Hi, I'd like us to add a small hand-pumped pressure sprayer for workshops and gardeners. They'll use it for cleaners, light oils and plant treatments. They fill it, pump it up on the bench, then carry it and spray with one hand while the other holds the work. We'd make 100,000 a year.

It has to take a 1.5 litre charge with at least a fifth of the inside left for air, and fill from a jug through an opening of 40 mm or more. Working pressure is 3 bar, reached in 50 strokes or fewer, with no more than 170 N on the hand. Holding the spray open should take 15 N at most. I want at least 0.3 litres a minute as mist at full pressure, and a change to a jet without tools. It mustn't go above 4 bar, however long someone pumps or leaves it in a hot shed. If it's opened while charged, the air must get out before the top comes free. People will also take the front end off to clean it with the bottle still charged, and nothing may come out then. It should stand steady while it's pumped. For the shelf and the carton, keep it within 370 mm high with the pump down, 280 mm long and 160 mm wide, and under 450 g empty.

We have injection, blow and compression moulding, plastic welding, CNC turning and milling, sheet metal, wire and spring work, and suppliers for tube, seals and fasteners. Our moulds have slides and split jaws, but no unscrewing cores.

---

**How much air, and how hard a push**

The bottle sets the pump. If 1.5 litres of liquid leaves a quarter of the room for air, I need about 2 litres inside. Half a litre of air at 3 bar falls to 1 bar after half a litre has been sprayed, so the user pumps again during a full charge. A smaller air space would make that worse.

Filling half a litre to 3 bar takes 1.5 litres of free air. A 22 mm bore and a 120 mm stroke sweep 380 mm² x 120 mm = 45.6 ml, so 33 strokes before losses. With dead space and some leakage I expect about 41. The push is 0.3 MPa x 380 mm² = 114 N, and perhaps 140 N with seal friction. A 25 mm bore needs 147 N before friction and about 177 N with it, which is over the limit. An 18 mm bore sweeps 30.5 ml and needs 49 strokes before any losses, so it would miss the 50. The long, thin pump stays, and it hangs inside the bottle, where it adds no height.

**The bottle**

A slim bottle of 110 mm would have to be some 70 mm taller than one of 133 mm, and would break the 370 mm limit. I take 133 mm, with a 143 mm flange at the belt. The 3 mm wall carries 0.3 x 65 / 3 = 6.5 MPa at 3 bar, which is about a quarter of HDPE's short-term strength. Whether it lasts for weeks under charge in a hot shed isn't shown: the grade's creep strength at that heat must be worked out before release.

Blow moulding in one piece is the obvious route. But a blown wall thins where it stretches into corners, and there the bending is worst. A blow mould also can't form thin feet, which I need because the floor is domed against pressure. So I injection-mould a bowl and a shoulder, thicken the wall inward at the knuckles, and spin-weld them at the belt. The bowl stands on a ring and five fins. The shoulder's tongue is 4.3 mm wide and stands on a ledge in the bowl. At 3 bar the halves are pushed apart by 3.9 kN over 1,800 mm² of weld, or 2.2 MPa on average. The tongue is 1.2 mm over-long, to be melted down. I draw the halves as moulded, so the finished sprayer is that much lower.

The neck bore is 45.6 mm, and its square thread is 55 mm with a 4 mm pitch. A narrow bead on the lip presses 0.4 mm into a 2 mm gasket. Four slots across the thread give the air a way out as soon as the gasket lifts, a tenth of a turn after loosening starts, while the thread still holds.

**Pump and check valves**

The pump's axis lies 3.5 mm behind the bottle's. On centre, its 32 mm flange would overlap the dip tube, which stands 18 mm ahead.

A moulded cylinder needs draft. Even a quarter of a degree over 132 mm opens the bore by 0.6 mm a side, and the piston's ring would lose contact. So the cylinder is extruded PP tube, 26 x 2 mm, cut to length, with a PP neck and foot moulded on. The bottle's pressure tries to crush it. With warm PP creeping to about 400 MPa, it buckles at some 2.4 x 400 x (2/24)³ = 0.56 MPa, or 5.6 bar.

A moulded lip seal could serve as piston and inlet valve at once, but it would be a special rubber part. A stock FKM O-ring does the same if it floats. Pushed down, it rides up a cone and seals. Pulled up, it drops onto a notched disc and lets air past. The cone must have no mould seam, so the acetal piston is moulded without its lower disc, which is spin-welded on. An FKM umbrella in the foot keeps the air in the bottle.

The 5 mm stainless rod has 120 mm free at full stroke, and the palm pushes 40 mm above that. As a 160 mm cantilever it buckles at about 570 N, against a 170 N push. Its headed end is moulded into a PP knob.

**One hand on the spray valve**

The grip runs back from the head and down behind the shoulder. A finger trigger would sit between grip and bottle, in the fingers' room. With 17 mm of swing and some 12 mm of its own depth, it would stretch the sprayer from 254 to about 283 mm. A thumb lever on top adds nothing to the length. It has a window for the pump rod, and its short arm reaches 12.5 mm down to a brass valve stem.

The valve spring has nine working coils of 1.3 mm wire. At 4.2 N/mm, pressed 10 mm, it gives 42 N, against about 9 N of pressure trying to open the seat. Held open, the stem needs about 53 N for the spring and 8.5 N for the pressure on its tail. That is 62 x 12.5 / 80 = 9.7 N at a thumb 80 mm from the pivot.

If the lance's nut held the spring, taking the lance off would open the valve. So the spring sits on its own brass retainer, screwed into the spout. A pressed one with a knurl could let go, because PP creeps away from a knurl. The M16 x 1 thread spreads the spring's 42 N over about 100 mm², or 0.4 MPa. With the lance on, the adapter stands 0.5 mm ahead of the retainer and keeps it from backing out.

**Too much pressure**

A 4 mm FKM ball sits on a cone in the side of the head, touching it on a 2.83 mm circle. Its spring gives 0.27 N/mm x 7.5 mm = 2 N, so it lifts at 2 / 6.28 = 0.32 MPa, or 3.2 bar. A plug pressed home on a step fixes the setting. Its knurl bites in PP too, so its hold against those 2 N must be tested hot.

**Mist and jet**

The brass lance ends in a screwed brass cap with a 1 mm orifice. Behind it an acetal tip has two tangential grooves. With the cap home, all the liquid spins through them. Backed off, the cap lets liquid bypass them, which gives a jet. The ideal flow is 24.5 m/s x 0.785 mm² = 19 ml/s. A swirl nozzle passes perhaps a third of that, near 0.4 l/min.

**Making it**

At 100,000 a year the head, lever, knob, nut, adapter, strainer, piston and tip are all mouldings. The head is PP with side cores and walls of 2 to 3 mm, but about 4 mm round the valve spring. We have no unscrewing cores, so its inside threads are milled: the two underneath in one set-up, and the retainer's in the spout in another. The round nut can be stripped off its core. The adapter is moulded on the lance. Stem, retainer, lance and cap are turned from free-cutting brass, the relief plug is formed from wire, the gasket and cylinder seal are die-cut from FKM sheet, and the dip tube is cut LDPE. O-rings, ball, lock nut and lever pin are bought.

**Putting it together**

1. Weld bottle and piston; rinse the bottle and the milled head.
2. Fit relief ball, spring and plug, then lever and pin.
3. Fit stem and spring in the spout, and screw the retainer home.
4. Fit both rings, swirl tip and cap to the lance, and clamp it with the nut.
5. Pass the rod down through lever and head; add lock nut and piston.
6. Snap the umbrella into the cylinder, add the cylinder's seal, grease the bore, and screw the cylinder in.
7. Add gasket, dip tube and strainer, screw on the bottle, and test.

**Check against the brief**

- Charge and air space: met, about 2 litres inside, so a quarter is left for air against a fifth.
- Filling opening: met, 45.6 mm against 40 mm.
- Strokes and push: about 41 and 140 N expected; to be tested.
- Holding force: met at 80 mm from the pivot, about 10.5 N with friction against 15 N. It is about 14 N with the thumb 20 mm further forward, too close to call on guessed friction; if it measures over 15 N, the valve spring must be softer.
- Mist flow and jet: to be tested.
- 4 bar limit: set to lift at 3.2 bar; to be tested. That is close above 3 bar, so a valve over 6% low never lets the bottle get there. The spring's tolerance must be worked out, and its setting raised if it needs more room.
- Air out before the top is free: to be tested. The slots open while nearly all the thread still holds, but a quick hand might outrun the air.
- Shut with the front off: the spring has ample force, and the retainer's thread then holds it; to be tested. One weak spot stays: with the lance off, a screwdriver can reach the retainer's slot. Unscrewed on a charged bottle, it would let spring, stem and liquid fly out. The instructions must forbid it, but that isn't enough: the slot must give way to a drive that common tools don't fit.
- Steady while pumped: met only for a straight push, which falls 3.5 mm from the axis, while the feet reach at least 44 mm. With the knob right up, a push that leans by more than about 5° tips it, so the other hand should hold the grip. It is free at the bench, and the instructions must say so. This stays open: does the buyer accept a hand on the grip, or must the feet reach further out?
- Size: met, 332 mm high with the pump down, 254 mm long and 143 mm wide, against 370, 280 and 160 mm.
- Mass: missed, 535 g against 450 g. The bottle's pressure walls are the main cause, and I won't thin them. A question for the buyer: may it weigh that, or should it hold less?
- Liquids: soak tests are needed, above all for brass and acetal in strong cleaners, and for the charged HDPE bottle, which detergents can crack under stress.

One more weakness: the valve starts to open at about 6 N on the thumb, and there is no lock, so a knock can set it off. That could put cleaner in someone's eyes, so the lever needs a catch that blocks it until the thumb frees it. That need is missed. I still have to work out where the catch can sit so that the thumb on the lever also frees it, how it goes back by itself, and how it stands up to a clenched hand.

The model that follows doesn't have the catch yet. The catch and the retainer's new drive must be in it and tested before release; the mass waits only for the buyer's answer.

design.py (build123d, millimetres) builds the pieces and their assembly, and ends with product, the parts list, where each made piece names the folder of its shop programs. Its other words: bodies: what moves as one, the first standing still; joins: how the copies of a body hold; joints: a tree, each at 0 in the pose drawn; holds_by: the pair that keeps a setting, or hand, or load; flexible: thin and springy; stops: copies that meet at the end of a range; followers: pushed along until they touch; springs: their two ends; order: each copy with the way it comes from, and how far; show: about six seconds of the product at work; comes_out: pulls right out; limbs: a latch, tab or flap that bends as part of its piece; yearly: how many are made in a year; spec: the ratings, loads, sizes and flows of such a product; lead: screwed in along its way. Part 1 of 2:

FILE: design.py
"""One-hand compression sprayer: 1.5 litres, 3 bar, with a thumb valve and a brass lance."""

import math

from build123d import *


DRAFT = 1
SLOPE = math.tan(math.radians(DRAFT))
CHAMFER = 0.5  # at the start of each cut male thread

# Spout and nut have the maker's own trapezoid thread. It tapers with the draft, and the nut strips off its core
THREAD_FLANK, THREAD_PLAY = 25, 0.3

# Neck and cylinder have square threads. For want of unscrewing cores, their grooves in the head are milled
SQUARE_FLANK, SQUARE_PLAY, GROOVE_RISE, GROOVE_TURNS, GROOVE_END_D = 6, 0.5, 0.2, 5, (20, 14)

# Bottle: a bowl and a shoulder, spin-welded at the belt. Heights from the floor.
BOTTLE_WALL, FLOOR_WALL = 3, 2.5
BOWL_R, BOWL_FLOOR, DOME_R = 66.5, 1.5, 62
FLARE_Z, FLANGE_R, SEAM_Z = 124, 71.5, 140
# The halves are drawn as moulded: the shoulder's tongue stands on the bowl's ledge, WELD_STOCK too long
WELD_Z, WELD_R, WELD_STOCK, SEAM_GAP = 133, (64.5, 68.8), 1.2, 0.2
TRAP_W = (0.2, 0.8)  # the flash trap round the tongue, at its foot and its top
SHOULDER_INSIDE = [(64.2, 152, 9), (55.8, 160, 15), (48.3, 180, 40), (33, 213.5, 6), (23.3, 216, 4)]  # thicker at each knuckle
FINS, FIN_TURN, FIN_R, FIN_T, FIN_CORNER = 5, 4, 61.5, 2.5, 7
STAND_R, STAND_T, ROOT_R = 29, 2, 0.7
BELT_R, BELT_FOOT, BELT_Z = 69.3, SEAM_Z + SEAM_GAP + WELD_STOCK, 155
LUGS, LUG_R, LUG_W, LUG_Z = 9, 71, 2.5, 152  # the welder drives the shoulder by them
CONE_FOOT, CONE_TOP = (59.5, 161.5), (35, 217.5)
HEAD_Z = 220

# Neck thread, 55 x 4. Heights from the collar's mouth
NECK_D, NECK_ROOT_D, NECK_BORE, NECK_PITCH, NECK_TURNS = 55, 52.4, 45.6, 4, 3
NECK_CREST, NECK_START = 1.8, 12
VENT_W, VENT_DEPTH, VENT_SPACING = 6, 0.5, 20  # four slots across the thread let the air off as soon as the gasket lifts
GASKET_D, GASKET_BORE, GASKET_T, GASKET_SQUEEZE = 53.2, 48.2, 2, 0.4
LIP_D, LIP_W, LIP_H = 50.4, 1, 0.6  # a narrow bead, so that a hand's torque squeezes the gasket
RIM_D = 47.6  # a rim inside the gasket, on which the neck is gated

# Head. Heights from the collar's mouth; the spout points to -x.
COLLAR_R, COLLAR_H, COLLAR_EDGE = 30.3, 35, 3
TOWER_R, TOWER_TOP_R, HEAD_H, TOWER_EDGE, TOWER_CROWN = 24, 21, 70, 1, 1
BLOCK_X, BLOCK_W = -24, 25
HANDLE = [(12, 70), (86.5, 60.5, 13), (109, -43, 20), (104.5, -57.5, 5), (96.5, -57.5, 5), (65.5, 31, 3), (12, 35)]
HANDLE_W, HANDLE_LEAN, HANDLE_EDGE = 24, 1.5, 4
GUSSET_FOOT, GUSSET_TIP, GUSSET_T, GUSSET_RIM = (-29, 33), (-48, 43), 2.5, (6, 2.2)
SPOUT_Z, SPOUT_D, SPOUT_END = 54, 22.6, 67
SPOUT_THREAD_D, SPOUT_PITCH, SPOUT_START, SPOUT_TURNS, SPOUT_CREST = 25, 2.5, 49.5, 6.5, 0.7
PUMP_X = 3.5

# Inside the head
HEAD_WALL, ROOF_Z, MOUTH_D, MOUTH_H, COLLAR_BORE = 2.1, 31, 55.8, 11, 52.8
SOCKET_D, SOCKET_PITCH, SOCKET_TURNS, SOCKET_CREST, SOCKET_BORE, SLEEVE_R = 27, 2.5, 3.5, 0.9, 25.3, 15.5
DECK_Z, DECK_W, BARREL_W, WELL_R, WELL_Z = 54, 22.6, 11.2, 12, 58
GUIDE_D, GUIDE_BORE, GUIDE_LAND, GUIDE_FOOT, GUIDE_TOP = 10, 5.3, 8, 45, 73
TUBE_X, TUBE_SOCKET, RISER_D, RISER_BORE, PORT_X, PORT_D = -18, 12, 9, 4.8, -18.6, 3
TROUGH_W, TROUGH_FLOOR = 18.2, [(-24.5, 61), (21.6, 56), (23.5, 36.7), (66, 33.7), (84, 33.4)]
GRIP_FLOOR = [(87, 48), (86.5, 32), (68, 32), (98.5, -54.5), (121, -54.5), (121, 48)]
GRIP_W, GRIP_RIBS, GRIP_RIB_Z, GRIP_RIB_PITCH, GRIP_RIB_T = (18.2, 12.2), 5, 32, 17.5, 1.2
STOP_AT, STOP_T = 69.5, 2.5
PIT_X, PIT_W, PIT_Z = (-10.7, -2), 6, 49.3
PIN_D, PIN_L, PIN_EDGE, PIN_GRIP, PIN_WALL = 3, 22, 0.3, 0.1, 2.2  # the lever's pin is ISO 2338 m6
LIP_Z = HEAD_Z + ROOF_Z - GASKET_T + GASKET_SQUEEZE

# Safety valve in the far side of the tower: a rubber ball that the bottle's air lifts at about 3.2 bar
RELIEF_AT, RELIEF_FOOT, RELIEF_BOSS_D, RELIEF_BORE, INLET_D, INLET_L, OUTLET_D, OUTLET_Z = (-7, 14.5), 48.5, 8.6, 4.6, 2, 2, 2.5, 57
PLUG_D, PLUG_L = 6, 5
BALL_D, BALL_LIFT = 4, 0.6
BALL_SPRING_D, BALL_SPRING_WIRE, BALL_SPRING_COILS, BALL_SPRING_FREE = 4, 0.35, 10, 19
PLUG_Z = HEAD_H - PLUG_L
BALL_Z = RELIEF_FOOT + INLET_L - INLET_D / 2 + BALL_D / math.sqrt(2)
BALL_SPRING_Z = BALL_Z + math.sqrt((BALL_D / 2) ** 2 - (BALL_SPRING_D / 2 - BALL_SPRING_WIRE) ** 2)
BALL_SPRING_L = PLUG_Z - BALL_SPRING_Z

# Valve bore and the spring's retainer, as distances ahead of the head's axis
TAIL_BORE, TAIL_END, THROAT_D, SEAT_AT, SEAT_D = 6, 16.5, 7.5, 26, 11
CHAMBER_D, PILOT_BORE, SPOUT_SEAL_D, SPOUT_SEAL_L, SPOUT_LEAD_IN = 14.2, 16.5, 18.6, 2.3, 0.4
BORE_RIBS, BORE_RIB_R, BORE_RIB_W = 4, 6.6, 2
RETAINER_AT, RETAINER_D, RETAINER_L, RETAINER_CUP_D, RETAINER_CUP_L, RETAINER_BORE = 46, 16, 6.5, 10.6, 4, 6
RETAINER_PITCH, RETAINER_CORE_D, RETAINER_NOSE_D, RETAINER_NOSE_L, RETAINER_SLOT = 1, 14.9, 14.6, 1.5, (2, 1)  # M16 x 1
RETAINER_THREAD = (RETAINER_AT + 1, RETAINER_AT + RETAINER_L + 1)  # as cut in the spout

# Thumb lever, from its pivot
PIVOT = (-17.5, 66.5)
LEVER_TOP = [(-6, 7, 6), (20, 7, 30), (57, 17, 100), (89.5, 18)]
LEVER_UNDER = [(95, 10), (63, 6.7, 40), (40, -1, 30), (14, -4), (-10, -4)]
LEVER_W, LEVER_EDGE = 17, 4
LEVER_SWING, LEVER_SLACK = 13, 2.6  # degrees down to its stop, and up clear of the shut valve
LEVER_WALL, WINDOW, WINDOW_W, WINDOW_CORNER, PIN_PLAY = 2.5, (12, 28.5), 11.4, 4.5, 0.2
SHUT_OFF = 5  # degrees that the rear pocket's front leans, where the mould's halves meet in the window
ARM_X, ARM_T, ARM_W, ARM_L, ARM_FLARE = 10.3, 4.5, 5, 14, 14
ARM_WEB, ARM_WEB_T, ARM_WEB_SPACING = [(10.4, -9.5), (7.5, -3.5), (4, -1.5)], 3, 4.6

# Valve stem, from its tail
STEM_AT = -(PIVOT[0] + ARM_X)
STEM_D, STEM_DOME, WAIST_D, BEAD_D, BEAD_L = 5.7, 4, 3.5, 6.4, 1
TAIL_GROOVE_AT, TAIL_GROOVE_D, GROOVE_W, TAIL_LAND = 4.2, 3.6, 2, 1.5
SEAT_GROOVE_D, SEAT_GROOVE_W, SEAT_RING_AT = 5.2, 2.15, SEAT_AT - 0.9
STEM_HEAD_AT = SEAT_AT - STEM_AT
STEM_HEAD_D, STEM_HEAD_T, SPIGOT_D, SPIGOT_L = 11.8, 2, 7, 3
SPRING_D, SPRING_WIRE, SPRING_COILS, SPRING_FREE = 10, 1.3, 9, 32
SPRING_AT, SPRING_END = SEAT_AT + STEM_HEAD_T, RETAINER_AT + RETAINER_CUP_L
SPRING_L = SPRING_END - SPRING_AT

# Lance, adapter and nut, as distances ahead of the head's axis
LANCE_D, STUB_D, STUB_END, STUB_EDGE = 10, 13.5, 79, 1.4
NUT_AT, NUT_END, NUT_D, NUT_EDGE, NUT_FLANGE_D, NUT_FLANGE_T = 54, 71.5, 28, 2.5, 31.5, 3
NUT_RIBS, NUT_RIB_D, NUT_RIB_W = 16, 29.2, 1.8
NUT_DEPTH, NUT_FIRST_TURN, NUT_TURNS, NUT_WALL, NUT_HOLE = 0.68, 2.6, 4.1, 2.2, 14.2
ADAPTER_AT, ADAPTER_D, ADAPTER_BORE, ADAPTER_FLANGE_D = 53, 16.1, 10.8, 22.5  # its pilot backs the retainer up
FACE_TEETH, FACE_TOOTH, FACE_TOOTH_L = 64, 0.5, 1.6
LANCE_AT, LANCE_END, LANCE_BORE, ANCHORS, ANCHOR_D = 60, 139.5, 6, (4, 12), 8.8
LAND_D, LAND_EDGE, NOZZLE_GROOVE_AT, NOZZLE_GROOVE_D = 9.9, 0.2, 125.5, 7.6
NOZZLE_D, NOZZLE_PITCH, NOZZLE_RELIEF_AT, NOZZLE_RELIEF_D = 9, 0.75, 128.5, 7.9  # M9 x 0.75

# Nozzle cap, from its open end, and the swirl tip, from the lance's end
CAP_AT, CAP_L, CAP_D, CAP_EDGE, CAP_TIP_D, CAP_TIP_EDGE = 123, 23, 13, 1.2, 8, 0.8
CAP_LINE_AT, CAP_LINE_W, CAP_LINE_D, CAP_CONE_AT = 5, 0.6, 12.2, 13.5
KNURLS, KNURL_DEPTH = 40, 0.2
CAP_THREAD_END, CAP_BORE, CAP_FLOOR, ORIFICE_D, DIMPLE_D, CAP_LEAD_IN = 17.7, 8.3, 19.5, 1, 5, (0.25, 0.8)
SKIRT_L = NOZZLE_RELIEF_AT - CAP_AT
TIP_D, TIP_GAP, TIP_FLOAT, TIP_FIN_T, TIP_FIN_L, TIP_FIN_W = 7, 1, 0.2, 1.8, 3, 5.4
LEGS, LEG_X, LEG_W, BARB_X, BARB_L, CATCH_DEPTH, CATCH_D = 2, (0.8, 2.65), 1.8, 3.35, 2, 15, 7.2
SWIRL_D, SWIRL_GROOVES, SWIRL_W, SWIRL_DEPTH = 3.4, 2, 1.2, 1
TIP_FACE = CAP_AT + CAP_FLOOR - LANCE_END

# Plunger
KNOB_Z, KNOB_D, KNOB_H, DOME_H, KNOB_FLAT_D, KNOB_ARC = 117, 40, 40, 13, 12, 15
BOSS_D, BOSS_TOP_D = 10.4, 12
KNOB_WALL, KNOB_RIBS, KNOB_RIB_T = 2.5, 4, 1.5
ROD_D = 5
ROD_HEAD_D, ROD_HEAD_T, ROD_IN_KNOB, STROKE = 8, 3, KNOB_H - KNOB_WALL, 120
ROD_PITCH, ROD_THREAD_L, ROD_IN_PISTON, TAPPED_L = 0.8, 15, 10, 11.3  # M5
LOCK_NUT_AF, LOCK_NUT_H = 8, 2.5  # ISO 4035 M5
PUMP_DOWN = KNOB_Z - GUIDE_TOP
PUMP_UP = STROKE - PUMP_DOWN

# Piston, from its underside
BORE = 22
PISTON_D, PISTON_H, HUB_D, DISC_T, RING_ROOT_D, RING_CORD, RING_FLOAT = 21.5, 23, 9.6, 2, (14.4, 17.5), 3, 2.5
NOTCHES, NOTCH_W, NOTCH_D, PISTON_CUP_D, HUB_CORE_D, HUB_WEB_Z = 2, 5, 14.8, 12.6, 5.4, 7
# The lower disc is spin-welded on, so that the ring's seat is moulded without a seam
DISC_PLAY, DISC_STEP_D, DISC_STEP_H = 0.2, 12, 0.5  # drawn as moulded: the step under the cone melts down by 0.3
UPPER_DISC_Z = DISC_T + RING_CORD + RING_FLOAT
PISTON_Z = GUIDE_FOOT - PUMP_UP - LOCK_NUT_H - PISTON_H
ROD_END = PISTON_H - ROD_IN_PISTON
ROD_L = KNOB_Z + ROD_IN_KNOB - (PISTON_Z + ROD_END)

# Cylinder, from the top of its flange, and check valve
# A bore without draft can't be moulded, so the cylinder is a sized 26 x 2 tube with its neck and foot moulded on
CYLINDER_D, CYLINDER_END, CYLINDER_FLOOR, FLOOR_T, CUFF_D, CUFF_L = 26, -2, -134, 2.5, 29.6, 8
CYLINDER_TOP, CYLINDER_ROOT_D, CYLINDER_START, LEAD_IN = 14, 25, 3, (0.6, 1.5)
CYLINDER_FLANGE_D, CYLINDER_FLANGE_T, SEAL_BORE = 32, 2.5, 27.4
SEAL_STEP_D, SEAL_STEP_H = 27.2, 1.2  # wider than the thread, so that the flange's sealing face has no seam
CYLINDER_L = CYLINDER_END - CYLINDER_FLOOR
CYLINDER_Z = ROOF_Z - GASKET_T + GASKET_SQUEEZE
GUARD_D, GUARD_H, AIR_HOLES, AIR_HOLE_D, AIR_CIRCLE = 19, 4, 4, 2, 8
UMBRELLA_D, UMBRELLA_T, UMBRELLA_RISE, UMBRELLA_PRELOAD, UMBRELLA_STEM, BULB_D, BULB_H = 13, 1, 0.8, 0.4, 3, 4.2, 2.5

# Dip tube, a stock 6 x 4 tube, and its strainer
TUBE_D, TUBE_BORE, TUBE_GRIP, TUBE_BITE, STRAINER_Z = 6, 4, 0.1, 0.1, 10
STRAINER_D, STRAINER_H, STRAINER_WALL, STRAINER_SOCKET, SLOTS, SLOT_W, SLOT_H = 9, 13, 1.2, 5, 6, 0.8, 6
TUBE_Z = STRAINER_Z + STRAINER_H - STRAINER_SOCKET
TUBE_L = HEAD_Z + ROOF_Z + TUBE_SOCKET - TUBE_Z

# FKM O-rings, bore x cord, all fitted with silicone grease; the piston's ring and its bore are greased throughout
RINGS = {"Tail ring": (3.5, 1.5), "Seat ring": (5, 2), "Adapter ring": (16, 1.5), "Nozzle ring": (7.5, 1.5),
         "Piston ring": (16.5, RING_CORD)}

ON_Z = (Align.CENTER, Align.CENTER, Align.MIN)
SPOUT = Plane((0, 0, SPOUT_Z), x_dir=(0, 0, 1), z_dir=(-1, 0, 0))


def profile(*corners):
    """A face in the XZ plane; a third number rounds that corner."""
    with BuildSketch(Plane.XZ) as sketch:
        Polygon(*[corner[:2] for corner in corners])
        for x, z, *radius in corners:
            if radius:
                fillet(sketch.vertices().sort_by_distance((x, z))[0], radius[0])
    return sketch.sketch.face()


def slab(face, width, z, lean, taper=0):
    """The face drawn out along Y: so wide at height z, with sides that lean outward above it."""
    with BuildPart() as part:
        extrude(face, width / 2 + 3, both=True, taper=taper)
        for side in (1, -1):
            split(bisect_by=Plane((0, side * width / 2, z), z_dir=(0, -side, math.tan(math.radians(lean)))))
    return part.part


def helix(root_d, tip_d, pitch, turns, tip_w, flank=THREAD_FLANK, taper=DRAFT):
    """A right-hand trapezoid ridge about Z that starts on +X at z = 0, with its root sunk a little."""
    root = root_d / 2 + math.copysign(0.3, root_d - tip_d)
    half = tip_w / 2 + abs(tip_d / 2 - root) * math.tan(math.radians(flank))
    with BuildPart() as ridge:
        with BuildLine():
            Helix(pitch, pitch * turns, root, cone_angle=-taper)
        sweep(profile((root, -half), (tip_d / 2, -tip_w / 2), (tip_d / 2 - 0.05 * taper, tip_w / 2), (root, half)), is_frenet=True)
    return ridge.part


def square_thread(root_d, d, pitch, turns, crest):
    return helix(root_d, d, pitch, turns, crest, SQUARE_FLANK, 0)


def square_groove(bore, d, pitch, crest, end_d):
    """The groove for a square thread that starts at z = 0. It begins a turn earlier, and ends blind in its cutter's round."""
    start = GROOVE_RISE - pitch
    with BuildPart() as groove:
        with Locations((0, 0, start)):
            add(square_thread(bore, d + SQUARE_PLAY, pitch, GROOVE_TURNS, crest + SQUARE_PLAY))
        with Locations(((d + SQUARE_PLAY - end_d) / 2, 0, start + GROOVE_TURNS * pitch)):
            Cylinder(end_d / 2 + 0.05, crest + SQUARE_PLAY + 0.1)
    return groove.part


def pressed(x, z):
    """Where a point of the lever lies in the head when the lever is held down."""
    point = Vector(x, z).rotate(Axis.Z, -LEVER_SWING)
    return PIVOT[0] + point.X, PIVOT[1] + point.Y


def thread(male, d, pitch, z0, z1):
    """A plain metric thread along Z, as the product lists it."""
    return {"male": male, "d": d, "pitch": pitch, "from": [0, 0, z0], "to": [0, 0, z1]}


def bowl_inside():
    """The room in the bowl, with the ledge that the shoulder's tongue is welded on, and the flash trap round it."""
    floor, r, (inner, outer) = BOWL_FLOOR + FLOOR_WALL, BOWL_R - BOTTLE_WALL, WELD_R
    return profile((0, floor), (r - FLARE_Z * SLOPE, floor, DOME_R - FLOOR_WALL), (r, FLARE_Z, 20), (inner, WELD_Z),
                   (outer + TRAP_W[0], WELD_Z), (outer + TRAP_W[1], SEAM_Z), (0, SEAM_Z))


def make_bowl():
    with BuildPart() as bowl:
        revolve(profile((0, BOWL_FLOOR), (BOWL_R - FLARE_Z * SLOPE, BOWL_FLOOR, DOME_R), (BOWL_R, FLARE_Z, 5),
                        (FLANGE_R - 0.2, WELD_Z, 3), (FLANGE_R, SEAM_Z), (0, SEAM_Z)))
        # Standing ring and fin feet
        revolve(profile((STAND_R - STAND_T, 0), (STAND_R, 0), (STAND_R + 0.3, 12), (STAND_R - STAND_T - 0.3, 12)))
        fillet(bowl.edges(Select.NEW), ROOT_R + 0.1)
        fin = profile((STAND_R - 1, 0), (FIN_R, 0, FIN_CORNER), (FIN_R + DOME_R * SLOPE, DOME_R), (STAND_R - 1, DOME_R))
        with PolarLocations(0, FINS, FIN_TURN):
            add(slab(fin, FIN_T, 0, 0.6))
        fillet(bowl.edges(Select.NEW), ROOT_R)
        revolve(bowl_inside(), mode=Mode.SUBTRACT)
    return bowl.part


def shoulder_inside():
    return profile((0, WELD_Z), (WELD_R[0], WELD_Z), *SHOULDER_INSIDE, (NECK_BORE / 2, LIP_Z), (0, LIP_Z))


def make_shoulder():
    seam, top, inner, outer = BELT_FOOT, LIP_Z - LIP_H, (LIP_D - LIP_W) / 2, (LIP_D + LIP_W) / 2
    with BuildPart() as shoulder:
        revolve(profile((0, WELD_Z), (WELD_R[1], WELD_Z), (WELD_R[1] + 0.15, seam), (BELT_R + 0.3, seam),
                        (BELT_R, BELT_Z, 3), (*CONE_FOOT, 6), (*CONE_TOP, 5), (NECK_ROOT_D / 2, HEAD_Z - 0.3, 2), (NECK_ROOT_D / 2, top),
                        (RIM_D / 2 + 0.1, top), (RIM_D / 2, LIP_Z), (0, LIP_Z)))
        lug = profile((WELD_R[1], seam), (LUG_R + 0.2, seam), (LUG_R, LUG_Z, 1.5), (WELD_R[1], LUG_Z))
        with PolarLocations(0, LUGS, FIN_TURN):
            add(slab(lug, LUG_W, LUG_Z, -DRAFT))
        revolve(profile((inner - 0.3, top), (outer + 0.3, top), (outer, LIP_Z), (inner, LIP_Z)))
        with Locations((0, 0, HEAD_Z + NECK_START)):
            add(square_thread(NECK_ROOT_D, NECK_D, NECK_PITCH, NECK_TURNS, NECK_CREST))
        with BuildSketch(Plane.XY.offset(HEAD_Z + NECK_START - NECK_PITCH / 2)):
            with GridLocations(VENT_SPACING, 0, 2, 1):
                Rectangle(VENT_W, NECK_D)
            Circle(NECK_ROOT_D / 2 - VENT_DEPTH, mode=Mode.SUBTRACT)
        extrude(amount=(NECK_TURNS + 1) * NECK_PITCH, mode=Mode.SUBTRACT)
        revolve(shoulder_inside(), mode=Mode.SUBTRACT)
    return shoulder.part

def head_outside():
    """Collar, tower, front block, handle, spout and gusset, before they are cored."""
    handle = slab(profile(*HANDLE), HANDLE_W, HEAD_H, HANDLE_LEAN, taper=2)
    sides = handle.faces().sort_by(Axis.Y)
    with BuildPart() as head:
        revolve(profile((0, 0), (COLLAR_R, 0), (COLLAR_R - 0.3, COLLAR_H - 0.5, COLLAR_EDGE), (TOWER_R, COLLAR_H + 0.2),
                        (TOWER_TOP_R, HEAD_H, TOWER_EDGE), (0, HEAD_H + TOWER_CROWN)))
        extrude(profile((BLOCK_X, ROOF_Z), (0, ROOF_Z), (0, HEAD_H), (BLOCK_X, HEAD_H, 2)), BLOCK_W / 2, both=True, taper=DRAFT)
        add(handle.fillet(HANDLE_EDGE, sides[0].edges() + sides[-1].edges()))
        with Locations((PUMP_X, 0, DECK_Z)):
            Cylinder(GUIDE_D / 2 + 1, GUIDE_TOP - DECK_Z, align=ON_Z)
        with Locations(SPOUT):
            Cylinder(SPOUT_D / 2, SPOUT_END, align=ON_Z)
        with Locations(SPOUT.offset(SPOUT_START)):
            add(helix(SPOUT_D, SPOUT_THREAD_D, SPOUT_PITCH, SPOUT_TURNS, SPOUT_CREST))
        (x0, z0), (x1, z1), (rim_w, rim_t) = GUSSET_FOOT, GUSSET_TIP, GUSSET_RIM
        extrude(profile((x0, z0), (-TOWER_TOP_R, z0), (-TOWER_TOP_R, z1 + 1), (x1 + 2, z1 + 1)), GUSSET_T / 2, both=True)
        extrude(profile((x0, z0), (x0 + 2 * rim_t, z0), (x1, z1 + rim_t), (x1 - 2, z1 + 1)), rim_w / 2, both=True, taper=DRAFT)
    return head.part


def tube_socket(depth):
    """The room for the dip tube's end, with a lead-in at z = 0 and a ring that bites into the tube."""
    r, ring = (TUBE_D - TUBE_GRIP) / 2, depth - 1.5
    with BuildPart() as socket:
        revolve(profile((0, 0), (TUBE_D / 2 + 0.1, 0), (r, 0.8), (r, ring - 1), (r - TUBE_BITE, ring), (r, ring + 0.5), (r, depth),
                        (0, depth)))
    return socket.part

def collar_core():
    """The room under the head: collar, cylinder socket, the moat round the socket, and the riser."""
    top, front = HEAD_H - HEAD_WALL, BLOCK_X + HEAD_WALL
    barrel_z, pin_x, pin_z = SPOUT_Z - BARREL_W / 2, PIVOT[0] + PIN_D / 2 + PIN_WALL, PIVOT[1] - PIN_D / 2 - PIN_WALL
    with BuildPart() as core:
        revolve(profile((0, ROOF_Z), (TOWER_R + 0.35 - HEAD_WALL, ROOF_Z), (TOWER_TOP_R + 0.2 - HEAD_WALL, top), (0, top)))
        add(slab(profile((front, ROOF_Z), (0, ROOF_Z), (0, DECK_Z), (front + 0.5, DECK_Z)), TROUGH_W, ROOF_Z, -DRAFT))
        # What stays standing in the moat: the socket's sleeve, the riser, both valves, the lever's trough and its pin's bosses
        with Locations((PUMP_X, 0, ROOF_Z)):
            Cone(SLEEVE_R, SLEEVE_R + 0.45, top - ROOF_Z, align=ON_Z, mode=Mode.SUBTRACT)
        with Locations((TUBE_X, 0, ROOF_Z)):
            Cone(RISER_D / 2, RISER_D / 2 + 0.3, barrel_z - ROOF_Z, align=ON_Z, mode=Mode.SUBTRACT)
        with BuildSketch(Plane.XY.offset(RELIEF_FOOT)), Locations(RELIEF_AT):
            SlotCenterToCenter(RELIEF_BOSS_D, RELIEF_BOSS_D, rotation=math.degrees(math.atan2(RELIEF_AT[1], RELIEF_AT[0])))
        extrude(amount=top - RELIEF_FOOT, taper=-DRAFT, mode=Mode.SUBTRACT)
        for back, z, width in ((0, barrel_z, BARREL_W), (TOWER_R, DECK_Z, DECK_W)):
            add(slab(profile((BLOCK_X, z), (back, z), (back, top), (BLOCK_X, top)), width, z, DRAFT), mode=Mode.SUBTRACT)
        extrude(profile((BLOCK_X, pin_z), (pin_x, pin_z), (pin_x + 0.2, top), (BLOCK_X, top)), TOWER_R, both=True, mode=Mode.SUBTRACT)
        # The socket, with the rod's guide hanging into it
        with Locations((PUMP_X, 0, 0)):
            add(revolve(profile((0, ROOF_Z), (SOCKET_D / 2 + 0.3, ROOF_Z), (SOCKET_BORE / 2 + 0.25, ROOF_Z + 1), (SOCKET_BORE / 2, DECK_Z),
                                (GUIDE_D / 2 + 0.2, DECK_Z), (GUIDE_D / 2, GUIDE_FOOT), (GUIDE_BORE / 2 + 0.4, GUIDE_FOOT),
                                (GUIDE_BORE / 2, GUIDE_TOP - GUIDE_LAND), (0, GUIDE_TOP - GUIDE_LAND)), mode=Mode.PRIVATE))
        with Locations((TUBE_X, 0, ROOF_Z)):
            add(tube_socket(TUBE_SOCKET))
            Cone(RISER_BORE / 2 + 0.3, RISER_BORE / 2, barrel_z - ROOF_Z, align=ON_Z)
        with Locations((PORT_X, 0, ROOF_Z)):
            Cone(PORT_D / 2 + 0.3, PORT_D / 2, SPOUT_Z - ROOF_Z, align=ON_Z)
        revolve(profile((0, 0), (MOUTH_D / 2 + MOUTH_H * SLOPE, 0), (MOUTH_D / 2, MOUTH_H), (COLLAR_BORE / 2 + 0.2, MOUTH_H + 1),
                        (COLLAR_BORE / 2, ROOF_Z), (0, ROOF_Z)))
    return core.part


def face_teeth(length):
    """Fine radial vees between the adapter's flange and the spout's end. They mesh at any angle, and keep the lance from turning."""
    with BuildPart() as teeth:
        with PolarLocations((SPOUT_SEAL_D + SPOUT_D) / 4, FACE_TEETH):
            Box(length, FACE_TOOTH, FACE_TOOTH, rotation=(45, 0, 0))
    return teeth.part


def spout_core():
    """Tail bore, throat, seat cone, chamber, the retainer's seat, the adapter's pilot and its ring's recess."""
    seal_at, cone = SPOUT_END - SPOUT_SEAL_L, (SEAT_D - THROAT_D) / 2
    core_r, grip_end = RETAINER_CORE_D / 2, RETAINER_AT + RETAINER_L
    with BuildPart() as core:
        revolve(profile((0, -PIT_X[0] - 1), (TAIL_BORE / 2, -PIT_X[0] - 1), (TAIL_BORE / 2, TAIL_END),
                        (THROAT_D / 2 - 0.12, TAIL_END + 1.5), (THROAT_D / 2, SEAT_AT - cone), (SEAT_D / 2, SEAT_AT),
                        (CHAMBER_D / 2, SEAT_AT), (core_r, RETAINER_AT), (core_r, grip_end), (PILOT_BORE / 2 - 0.2, grip_end + 1),
                        (PILOT_BORE / 2, seal_at), (SPOUT_SEAL_D / 2, seal_at), (SPOUT_SEAL_D / 2, SPOUT_END - SPOUT_LEAD_IN),
                        (SPOUT_SEAL_D / 2 + SPOUT_LEAD_IN, SPOUT_END), (0, SPOUT_END)))
        # Ribs guide the stem's head, and their ends stop the retainer
        rib = profile((BORE_RIB_R - 0.4, SEAT_AT), (SPOUT_D / 2, SEAT_AT), (SPOUT_D / 2, RETAINER_AT), (BORE_RIB_R, RETAINER_AT))
        with PolarLocations(0, BORE_RIBS):
            add(slab(rib, BORE_RIB_W, RETAINER_AT, -DRAFT), mode=Mode.SUBTRACT)
        with Locations((0, 0, SPOUT_END)):
            add(face_teeth(FACE_TOOTH_L + 0.6))
    return SPOUT * core.part


def relief_core():
    """The safety valve's inlet, seat and chamber, and the step that its plug is pressed home on."""
    r, seat_z, grip_r, sky = RELIEF_BORE / 2, RELIEF_FOOT + INLET_L, (PLUG_D - PIN_GRIP) / 2, HEAD_H + 15
    with BuildPart() as core:
        revolve(profile((0, RELIEF_FOOT), (INLET_D / 2, RELIEF_FOOT), (INLET_D / 2, seat_z), (r, seat_z + r - INLET_D / 2),
                        (r + 0.2, PLUG_Z), (grip_r, PLUG_Z), (grip_r, sky), (0, sky)))
    return Pos(*RELIEF_AT) * core.part


def trough_core():
    """The lever's trough with its stop rib, the pit for its arm, and the rod's bore."""
    sky, (front, pit_top), back = HEAD_H + 15, TROUGH_FLOOR[0], TROUGH_FLOOR[-1][0]
    (x0, z0), (x1, z1) = LEVER_UNDER[1][:2], LEVER_UNDER[0]
    a, b = [pressed(x, z0 + (x - x0) * (z1 - z0) / (x1 - x0)) for x in (STOP_AT, STOP_AT + STOP_T)]
    with BuildPart() as core:
        add(slab(profile((front - 0.5, sky), *TROUGH_FLOOR, (back + 1, sky)), TROUGH_W, HEAD_H, HANDLE_LEAN))
        extrude(profile(a, b, (b[0] + 0.5, ROOF_Z), (a[0] - 0.5, ROOF_Z)), HANDLE_W, both=True, mode=Mode.SUBTRACT)
        with Locations((PUMP_X, 0, WELL_Z)):
            Cone(WELL_R, WELL_R + 0.5, sky - WELL_Z, align=ON_Z)
        with Locations((PUMP_X, 0, DECK_Z)):
            Cone(GUIDE_D / 2 + 0.2, GUIDE_D / 2 - 0.1, GUIDE_TOP - DECK_Z, align=ON_Z, mode=Mode.SUBTRACT)
        with Locations((PUMP_X, 0, GUIDE_TOP - GUIDE_LAND)):
            Cylinder(GUIDE_BORE / 2, GUIDE_LAND, align=ON_Z)
        add(slab(profile((PIT_X[0], PIT_Z), (PIT_X[1] - 0.2, PIT_Z), (PIT_X[1], pit_top), (PIT_X[0] - 0.3, pit_top)),
                 PIT_W, PIT_Z, ARM_FLARE))
    return core.part


def grip_core():
    """Pockets between ribs in the back of the grip."""
    (floor_x, _), (_, bottom), (back, top) = GRIP_FLOOR[2], GRIP_FLOOR[3], GRIP_FLOOR[-1]
    with BuildPart() as core:
        with BuildSketch(Plane.YZ.offset(back)):
            Polygon((-GRIP_W[0] / 2, top), (-GRIP_W[1] / 2, bottom), (GRIP_W[1] / 2, bottom), (GRIP_W[0] / 2, top))
            with Locations([(0, GRIP_RIB_Z - k * GRIP_RIB_PITCH) for k in range(GRIP_RIBS)]):
                Rectangle(HANDLE_W, GRIP_RIB_T, mode=Mode.SUBTRACT)
        extrude(amount=floor_x - back, taper=DRAFT)
        extrude(profile(*GRIP_FLOOR), HANDLE_W, both=True, mode=Mode.INTERSECT)
    return core.part


def pin_core():
    """The lever pin's hole: open on the far side, blind on the near side."""
    with BuildPart() as core:
        with Locations(Plane((PIVOT[0], -PIN_L / 2, PIVOT[1]), z_dir=(0, 1, 0))):
            Cylinder((PIN_D - PIN_GRIP) / 2, 2 * COLLAR_R, align=ON_Z)
    return core.part


def head_moulding():
    with BuildPart() as head:
        add(head_outside())
        for core in (collar_core(), spout_core(), relief_core(), trough_core(), grip_core(), pin_core()):
            add(core, mode=Mode.SUBTRACT)
        # The safety valve blows off to the far side
        with Locations(Plane((*RELIEF_AT, OUTLET_Z), z_dir=(0, 1, 0))):
            Cylinder(OUTLET_D / 2, TOWER_R, align=ON_Z, mode=Mode.SUBTRACT)
    return head.part


def make_head():
    with BuildPart() as head:
        add(head_moulding())
        with Locations((0, 0, NECK_START)):
            add(square_groove(COLLAR_BORE, NECK_D, NECK_PITCH, NECK_CREST, GROOVE_END_D[0]), mode=Mode.SUBTRACT)
        with Locations((PUMP_X, 0, CYLINDER_Z + CYLINDER_START)):
            add(square_groove(SOCKET_BORE, SOCKET_D, SOCKET_PITCH, SOCKET_CREST, GROOVE_END_D[1]), mode=Mode.SUBTRACT)
        # The thread for the valve's retainer
        with Locations(SPOUT.offset(RETAINER_THREAD[0])):
            Cylinder(RETAINER_D / 2, RETAINER_THREAD[1] - RETAINER_THREAD[0], align=ON_Z, mode=Mode.SUBTRACT)
    return head.part


def lever_core():
    """All that lies under the lever's side walls, and the pockets between them, ahead of the arm and behind the window."""
    low, wall = -2 * ARM_L, LEVER_WALL
    (nose, top, nose_r), _, (bend_x, bend_z, bend_r), (tip_x, tip_z) = LEVER_TOP
    front = profile((nose + wall - 0.6, low), (ARM_X + 0.2, low), (ARM_X - 0.3, top - wall, 1), (nose + wall, top - wall, nose_r - wall))
    shut_x, shut_z = WINDOW[1] - 0.5, top - 0.5
    rear = profile((shut_x - (shut_z - low) * math.tan(math.radians(SHUT_OFF)), low), (tip_x - wall + 0.8, low),
                   (tip_x - wall, tip_z - wall, 1), (bend_x, bend_z - wall, bend_r), (shut_x, shut_z))
    with BuildPart() as core:
        extrude(profile(*LEVER_UNDER, (LEVER_UNDER[-1][0], low), (LEVER_UNDER[0][0], low)), LEVER_W, both=True)
        add([slab(face, LEVER_W - 2 * wall, 0, -DRAFT) for face in (front, rear)])
    return core.part


def make_lever():
    """Its origin lies on the pivot."""
    (nose, top, _), tip, under = LEVER_TOP[0], LEVER_TOP[-1][0], LEVER_UNDER[-1][1]
    with BuildPart() as lever:
        add(slab(profile((nose - 0.4, -ARM_L), *LEVER_TOP, (tip + 0.6, -ARM_L)), LEVER_W, 0, -DRAFT))
        sides = lever.faces().sort_by(Axis.Y)
        fillet([edge for edge in sides[0].edges() + sides[-1].edges() if edge.center().Z > 1 - ARM_L and edge.center().X < tip], LEVER_EDGE)
        add(lever_core(), mode=Mode.SUBTRACT)
        # The arm that pushes the stem, and the two webs that brace it
        add(slab(profile((ARM_X, -ARM_L, 1), (ARM_X + ARM_T, -ARM_L, 2), (ARM_X + ARM_T + 0.3, under + 1), (ARM_X - 0.15, under + 1)),
                 ARM_W, -ARM_L, ARM_FLARE))
        web = profile(*ARM_WEB, (ARM_WEB[-1][0] - 0.3, top - 1), (ARM_X + 1, top - 1), (ARM_X + 1, ARM_WEB[0][1]))
        with GridLocations(0, ARM_WEB_SPACING, 1, 2):
            add(slab(web, ARM_WEB_T, 0, DRAFT))
        # The window for the pump rod, rounded where the arm meets its walls, and the pivot hole
        window = slab(profile((ARM_X + ARM_T + 0.3, under), (WINDOW[1], under), (WINDOW[1] + 0.4, 2 * top), (WINDOW[0], 2 * top)),
                      WINDOW_W, under, DRAFT)
        front = window.faces().sort_by(Axis.X)[0].edges().sort_by(Axis.Y)
        add(window.fillet(WINDOW_CORNER, [front[0], front[-1]]), mode=Mode.SUBTRACT)
        Cylinder((PIN_D + PIN_PLAY) / 2, LEVER_W + 2, rotation=(90, 0, 0), mode=Mode.SUBTRACT)
    return lever.part


# The knurl by which the relief plug bites into the head is drawn smooth
def make_slug(d, length):
    with BuildPart() as slug:
        Cylinder(d / 2, length, align=ON_Z)
        chamfer(slug.edges().filter_by(GeomType.CIRCLE), PIN_EDGE)
    return slug.part


def make_pin():
    return make_slug(PIN_D, PIN_L)


def make_relief_plug():
    return make_slug(PLUG_D, PLUG_L)


def make_retainer():
    """A bored cup that seats the valve's spring, so that the valve stays shut with the lance off. It is screwed in by its slot."""
    r, nose_r, (slot_w, slot_depth) = RETAINER_D / 2, RETAINER_NOSE_D / 2, RETAINER_SLOT
    with BuildPart() as retainer:
        revolve(profile((0, 0), (nose_r, 0), (nose_r, RETAINER_NOSE_L), (r - CHAMFER, RETAINER_NOSE_L),
                        (r, RETAINER_NOSE_L + CHAMFER), (r, RETAINER_L - CHAMFER), (r - CHAMFER, RETAINER_L), (0, RETAINER_L)))
        Cylinder(RETAINER_CUP_D / 2, RETAINER_CUP_L, align=ON_Z, mode=Mode.SUBTRACT)
        Hole(RETAINER_BORE / 2)
        with Locations((0, 0, RETAINER_L)):
            Box(RETAINER_D + 2, slot_w, 2 * slot_depth, mode=Mode.SUBTRACT)
    return retainer.part


def make_stem():
    r, head_end = STEM_D / 2, STEM_HEAD_AT + STEM_HEAD_T
    waist_at, groove_at = TAIL_GROOVE_AT + GROOVE_W + TAIL_LAND, STEM_HEAD_AT - SEAT_GROOVE_W
    with BuildPart() as stem:
        with BuildSketch(Plane.XZ):
            with BuildLine():
                dome = RadiusArc((0, 0), (r, STEM_DOME - math.sqrt(STEM_DOME ** 2 - r ** 2)), -STEM_DOME)
                Polyline(dome @ 1, (r, STEM_HEAD_AT), (STEM_HEAD_D / 2, STEM_HEAD_AT), (STEM_HEAD_D / 2, head_end),
                         (SPIGOT_D / 2, head_end), (SPIGOT_D / 2, head_end + SPIGOT_L), (0, head_end + SPIGOT_L), (0, 0))
            make_face()
            with Locations((0, groove_at - BEAD_L)):
                Rectangle(BEAD_D / 2, BEAD_L, align=Align.MIN)
            for d, start, end in ((TAIL_GROOVE_D, TAIL_GROOVE_AT, TAIL_GROOVE_AT + GROOVE_W),
                                  (WAIST_D, waist_at, groove_at - BEAD_L), (SEAT_GROOVE_D, groove_at, STEM_HEAD_AT)):
                with Locations((d / 2, start)):
                    Rectangle(r, end - start, align=Align.MIN, mode=Mode.SUBTRACT)
        revolve()
    return stem.part


def make_tube(outer_d, bore, length):
    with BuildPart() as tube:
        with BuildSketch():
            Circle(outer_d / 2)
            Circle(bore / 2, mode=Mode.SUBTRACT)
        extrude(amount=length)
    return tube.part


def make_spring():
    return make_tube(SPRING_D, SPRING_D - 2 * SPRING_WIRE, SPRING_L)


def make_ball_spring():
    return make_tube(BALL_SPRING_D, BALL_SPRING_D - 2 * BALL_SPRING_WIRE, BALL_SPRING_L)


def make_dip_tube():
    return make_tube(TUBE_D, TUBE_BORE, TUBE_L)


def make_gasket():
    return make_tube(GASKET_D, GASKET_BORE, GASKET_T)


def make_cylinder():
    return make_tube(CYLINDER_D, BORE, CYLINDER_L)


def make_cylinder_seal():
    return make_tube(CYLINDER_FLANGE_D, SEAL_BORE, GASKET_T)


def make_ring(name):
    bore, cord = RINGS[name]
    with BuildPart() as ring:
        Torus((bore + cord) / 2, cord / 2)
    return ring.part


def make_lance():
    """Its origin lies on its rear end."""
    length, land, relief = LANCE_END - LANCE_AT, CAP_AT - LANCE_AT, NOZZLE_RELIEF_AT - LANCE_AT
    r, thread_r = LANCE_D / 2, NOZZLE_D / 2
    grooves = [*((ANCHOR_D, at) for at in ANCHORS), (NOZZLE_GROOVE_D, NOZZLE_GROOVE_AT - LANCE_AT), (NOZZLE_RELIEF_D, relief)]
    with BuildPart() as lance:
        # The knurl between the anchor grooves, which keys the lance in the adapter, is drawn smooth
        with BuildSketch(Plane.XZ):
            Polygon((0, 0), (r, 0), (r, land), (LAND_D / 2, land), (LAND_D / 2, relief - LAND_EDGE), (LAND_D / 2 - LAND_EDGE, relief),
                    (thread_r, relief), (thread_r, length - CHAMFER), (thread_r - CHAMFER, length), (0, length))
            for d, start in grooves:
                with Locations((d / 2, start)):
                    Rectangle(r, GROOVE_W, align=Align.MIN, mode=Mode.SUBTRACT)
        revolve()
        Hole(LANCE_BORE / 2)
        # The groove that catches the swirl tip's barbs
        with Locations((0, 0, length - CATCH_DEPTH - GROOVE_W)):
            Cylinder(CATCH_D / 2, GROOVE_W, align=ON_Z, mode=Mode.SUBTRACT)
    return lance.part

def make_adapter():
    """Round pilot, toothed flange and stub, about the lance's origin."""
    start, flange, shoulder, end = (at - LANCE_AT for at in (ADAPTER_AT, SPOUT_END, NUT_END - NUT_WALL, STUB_END))
    seal = flange - SPOUT_SEAL_L - 0.5
    with BuildPart() as adapter:
        revolve(profile((0, 0), (ADAPTER_BORE / 2, 0), (ADAPTER_BORE / 2 - start * SLOPE, start),
                        (ADAPTER_D / 2 - (seal - start) * SLOPE, start, 0.8), (ADAPTER_D / 2, seal), (ADAPTER_D / 2, flange),
                        (ADAPTER_FLANGE_D / 2, flange), (ADAPTER_FLANGE_D / 2, shoulder), (STUB_D / 2 + 0.15, shoulder, 0.2),
                        (STUB_D / 2, end, STUB_EDGE), (0, end)))
        with Locations((0, 0, flange)):
            add(face_teeth(FACE_TOOTH_L))
        # The lance that it is moulded on
        add(make_lance(), mode=Mode.SUBTRACT)
        Hole(LANCE_BORE / 2)
    return adapter.part


def nut_bore(z):
    """The nut's bore at z from its open end: it follows the taper of the spout's thread."""
    return SPOUT_THREAD_D + THREAD_PLAY - 2 * (NUT_AT + z - SPOUT_START) * SLOPE


def make_nut():
    """Its origin lies on its open end."""
    length = NUT_END - NUT_AT
    roof, flank = length - NUT_WALL, (NUT_DEPTH - THREAD_PLAY / 2 + 0.05) * math.tan(math.radians(THREAD_FLANK))
    ridge_z = SPOUT_START - NUT_AT + NUT_FIRST_TURN * SPOUT_PITCH - SPOUT_CREST - flank
    with BuildPart() as nut:
        revolve(profile((0, 0), (NUT_FLANGE_D / 2, 0), (NUT_FLANGE_D / 2 - 0.1, NUT_FLANGE_T, 0.8),
                        (NUT_D / 2 + 0.15, NUT_FLANGE_T, 0.5), (NUT_D / 2 - 0.1, length, NUT_EDGE), (0, length)))
        rib = profile((0, 1), (NUT_RIB_D / 2 + 0.1, 1), (NUT_RIB_D / 2 - 0.15, length - 1, 2), (0, length - 1))
        with PolarLocations(0, NUT_RIBS):
            add(slab(rib, NUT_RIB_W, 0, -DRAFT))
        revolve(profile((0, 0), (nut_bore(0) / 2, 0), (nut_bore(roof) / 2, roof, 0.8), (0, roof)), mode=Mode.SUBTRACT)
        Hole(NUT_HOLE / 2)
        # The ridge bears on the rear flank of the spout's thread
        with Locations(Location((0, 0, ridge_z), 360 * NUT_FIRST_TURN)):
            add(helix(nut_bore(ridge_z), nut_bore(ridge_z) - 2 * NUT_DEPTH, SPOUT_PITCH, NUT_TURNS, SPOUT_CREST))
    return nut.part

def make_swirl_tip():
    """Two barbed legs hold it in the lance; two tangential grooves feed the swirl chamber in its face."""
    (inner, outer), barb = LEG_X, -CATCH_DEPTH - TIP_FLOAT
    with BuildPart() as tip:
        with Locations((0, 0, TIP_GAP)):
            Cylinder(TIP_D / 2, TIP_FACE - TIP_GAP, align=ON_Z)
        # A fin centres it in the bore, and the fin's shoulders keep the head off the lance's end
        for width, foot in ((TIP_FIN_W, -TIP_FIN_L), (TIP_D - 0.3, TIP_FLOAT)):
            fin = profile((-TIP_FIN_T / 2, foot), (TIP_FIN_T / 2, foot), (TIP_FIN_T / 2, TIP_GAP + 0.5), (-TIP_FIN_T / 2, TIP_GAP + 0.5))
            extrude(fin, width / 2, both=True, taper=DRAFT)
        leg = profile((inner, TIP_GAP), (inner, barb - BARB_L), (outer - 0.15, barb - BARB_L), (BARB_X, barb - 0.3), (BARB_X, barb),
                      (outer, barb), (outer, TIP_GAP))
        with PolarLocations(0, LEGS):
            add(slab(leg, LEG_W, 0, 0))
        with BuildSketch(Plane.XY.offset(TIP_FACE)):
            Circle(SWIRL_D / 2)
            with PolarLocations(SWIRL_D / 2, SWIRL_GROOVES):
                Rectangle(SWIRL_W, TIP_D / 2, align=(Align.MAX, Align.MIN))
        extrude(amount=-SWIRL_DEPTH, mode=Mode.SUBTRACT)
    return tip.part


def make_cap():
    """Its origin lies on its open end. The step inside its skirt stops on the lance's shoulder."""
    r = CAP_D / 2
    with BuildPart() as cap:
        revolve(profile((0, 0), (r, 0, CAP_EDGE), (r, CAP_LINE_AT), (CAP_LINE_D / 2, CAP_LINE_AT),
                        (CAP_LINE_D / 2, CAP_LINE_AT + CAP_LINE_W), (r, CAP_LINE_AT + CAP_LINE_W),
                        (r, CAP_CONE_AT), (CAP_TIP_D / 2, CAP_L, CAP_TIP_EDGE), (DIMPLE_D / 2, CAP_L), (0, CAP_L - DIMPLE_D / 2)))
        # The straight knurl ahead of the line
        with BuildSketch(Plane.XY.offset(CAP_LINE_AT + CAP_LINE_W)):
            with PolarLocations(r, KNURLS):
                RegularPolygon(KNURL_DEPTH, 4)
        extrude(amount=CAP_L, mode=Mode.SUBTRACT)
        Cone(LANCE_D / 2 + CAP_LEAD_IN[0], LANCE_D / 2, CAP_LEAD_IN[1], align=ON_Z, mode=Mode.SUBTRACT)
        for d, depth in ((LANCE_D, SKIRT_L), (NOZZLE_D, CAP_THREAD_END), (CAP_BORE, CAP_FLOOR), (ORIFICE_D, CAP_L)):
            Cylinder(d / 2, depth, align=ON_Z, mode=Mode.SUBTRACT)
    return cap.part


def knob_dome(wall=0):
    """The mushroom's crown, or the room under it."""
    rim, top = KNOB_H - DOME_H, KNOB_H - wall
    with BuildPart() as dome:
        with BuildSketch(Plane.XZ):
            with BuildLine():
                RadiusArc((KNOB_FLAT_D / 2, top), (KNOB_D / 2 - wall, rim), KNOB_ARC - wall)
                Polyline((KNOB_D / 2 - wall, rim), (0, rim), (0, top), (KNOB_FLAT_D / 2, top))
            make_face()
        revolve()
    return dome.part


def knob_outside():
    """Crown, boss and ribs, from the end of the boss."""
    rim, roof = KNOB_H - DOME_H, KNOB_H - KNOB_WALL
    with BuildPart() as knob:
        add(knob_dome())
        add(knob_dome(KNOB_WALL), mode=Mode.SUBTRACT)
        revolve(profile((0, 0), (BOSS_D / 2, 0, 1), (BOSS_TOP_D / 2, rim), (BOSS_TOP_D / 2 + 0.2, roof + 1), (0, roof + 1)))
        with PolarLocations(0, KNOB_RIBS):
            add(slab(profile((0, rim + 4), (KNOB_D / 2, rim + 4), (KNOB_D / 2, KNOB_H), (0, KNOB_H)),
                     KNOB_RIB_T, rim, DRAFT) & knob_dome(1))
    return knob.part


def make_knob():
    with BuildPart() as knob:
        add(knob_outside())
        # The rod that it is moulded on
        with Locations((0, 0, ROD_IN_KNOB - ROD_L)):
            add(make_rod(), mode=Mode.SUBTRACT)
    return knob.part


def make_rod():
    with BuildPart() as rod:
        Cylinder(ROD_D / 2, ROD_L, align=ON_Z)
        chamfer(rod.edges().sort_by(Axis.Z)[0], CHAMFER)
        with Locations((0, 0, ROD_L - ROD_HEAD_T)):
            Cylinder(ROD_HEAD_D / 2, ROD_HEAD_T, align=ON_Z)
    return rod.part


def make_lock_nut():
    with BuildPart() as nut:
        with BuildSketch():
            RegularPolygon(LOCK_NUT_AF / 2, 6, major_radius=False)
            Circle(ROD_D / 2, mode=Mode.SUBTRACT)
        extrude(amount=LOCK_NUT_H)
    return nut.part


def piston_moulding():
    """Going down, the ring rides up the cone and seals; going up, it comes free and lies on the notched lower disc."""
    r, foot, core_r = PISTON_D / 2, DISC_T + DISC_STEP_H, (ROD_D - ROD_PITCH) / 2
    with BuildPart() as piston:
        revolve(profile((0, 0), (HUB_D / 2, 0), (HUB_D / 2, DISC_T), (DISC_STEP_D / 2, DISC_T), (DISC_STEP_D / 2, foot),
                        (RING_ROOT_D[0] / 2, foot), (RING_ROOT_D[1] / 2, UPPER_DISC_Z), (r, UPPER_DISC_Z), (r, UPPER_DISC_Z + DISC_T),
                        (PISTON_CUP_D / 2 + 0.15, UPPER_DISC_Z + DISC_T), (PISTON_CUP_D / 2, 2 * DISC_T), (HUB_D / 2, 2 * DISC_T),
                        (HUB_D / 2 - PISTON_H * SLOPE, PISTON_H), (0, PISTON_H)))
        # The hub is cored from both ends, and a web keeps it airtight
        Cone(HUB_CORE_D / 2, HUB_CORE_D / 2 - HUB_WEB_Z * SLOPE, HUB_WEB_Z, align=ON_Z, mode=Mode.SUBTRACT)
        with Locations((0, 0, HUB_WEB_Z + DISC_T)):
            Cone(core_r - 0.15, core_r, PISTON_H - HUB_WEB_Z - DISC_T, align=ON_Z, mode=Mode.SUBTRACT)
    return piston.part


def make_piston():
    with BuildPart() as piston:
        add(piston_moulding())
        with Locations((0, 0, PISTON_H)):
            Hole((ROD_D - ROD_PITCH) / 2, TAPPED_L + 2 * ROD_PITCH)
            Hole(ROD_D / 2, TAPPED_L)
    return piston.part


def make_piston_disc():
    """The lower disc. Its notches let the air past the ring, and the welder drives it by them."""
    with BuildPart() as disc:
        add(make_tube(PISTON_D, HUB_D + DISC_PLAY, DISC_T))
        with PolarLocations(NOTCH_D / 2, NOTCHES):
            Box(PISTON_D / 2, NOTCH_W, DISC_T, align=(Align.MIN, Align.CENTER, Align.MIN), mode=Mode.SUBTRACT)
    return disc.part


def make_ball():
    with BuildPart() as ball:
        Sphere(BALL_D / 2)
    return ball.part


def make_cylinder_neck():
    """Its origin lies on the top of its flange; a step centres the seal, a cuff takes the tube, and the bore leads the ring in."""
    top, cuff, (lead_r, lead_l) = CYLINDER_TOP, CYLINDER_END - CUFF_L, LEAD_IN
    with BuildPart() as neck:
        revolve(profile((CYLINDER_D / 2, CYLINDER_END), (CYLINDER_D / 2, cuff), (CUFF_D / 2 - 0.2, cuff), (CUFF_D / 2, -CYLINDER_FLANGE_T),
                        (CYLINDER_FLANGE_D / 2, -CYLINDER_FLANGE_T), (CYLINDER_FLANGE_D / 2, 0), (SEAL_STEP_D / 2, 0),
                        (SEAL_STEP_D / 2, SEAL_STEP_H), (CYLINDER_ROOT_D / 2, SEAL_STEP_H),
                        (CYLINDER_ROOT_D / 2, top), (BORE / 2 + lead_r, top), (BORE / 2 + top * SLOPE, top - lead_l),
                        (BORE / 2, CYLINDER_END)))
        # The thread has a flat on either side, where the mould's jaws part
        with Locations((0, 0, CYLINDER_START)):
            add(square_thread(CYLINDER_ROOT_D, SOCKET_D, SOCKET_PITCH, SOCKET_TURNS, SOCKET_CREST)
                & Box(CYLINDER_ROOT_D - 0.2, CYLINDER_FLANGE_D, 2 * top, mode=Mode.PRIVATE))
    return neck.part


def make_cylinder_foot():
    """Its origin lies on the tube's end; a skirt guards the check valve."""
    r, guard = GUARD_D / 2, -FLOOR_T - GUARD_H
    with BuildPart() as foot:
        revolve(profile((0, -FLOOR_T), (r - 2, -FLOOR_T), (r - 1.9, guard), (r - 0.1, guard), (r, -FLOOR_T),
                        (CUFF_D / 2 - 0.2, -FLOOR_T, 1.5), (CUFF_D / 2, CUFF_L), (CYLINDER_D / 2, CUFF_L), (CYLINDER_D / 2, 0), (0, 0)))
        Hole(UMBRELLA_STEM / 2, FLOOR_T)
        with PolarLocations(AIR_CIRCLE / 2, AIR_HOLES):
            Hole(AIR_HOLE_D / 2, FLOOR_T)
    return foot.part
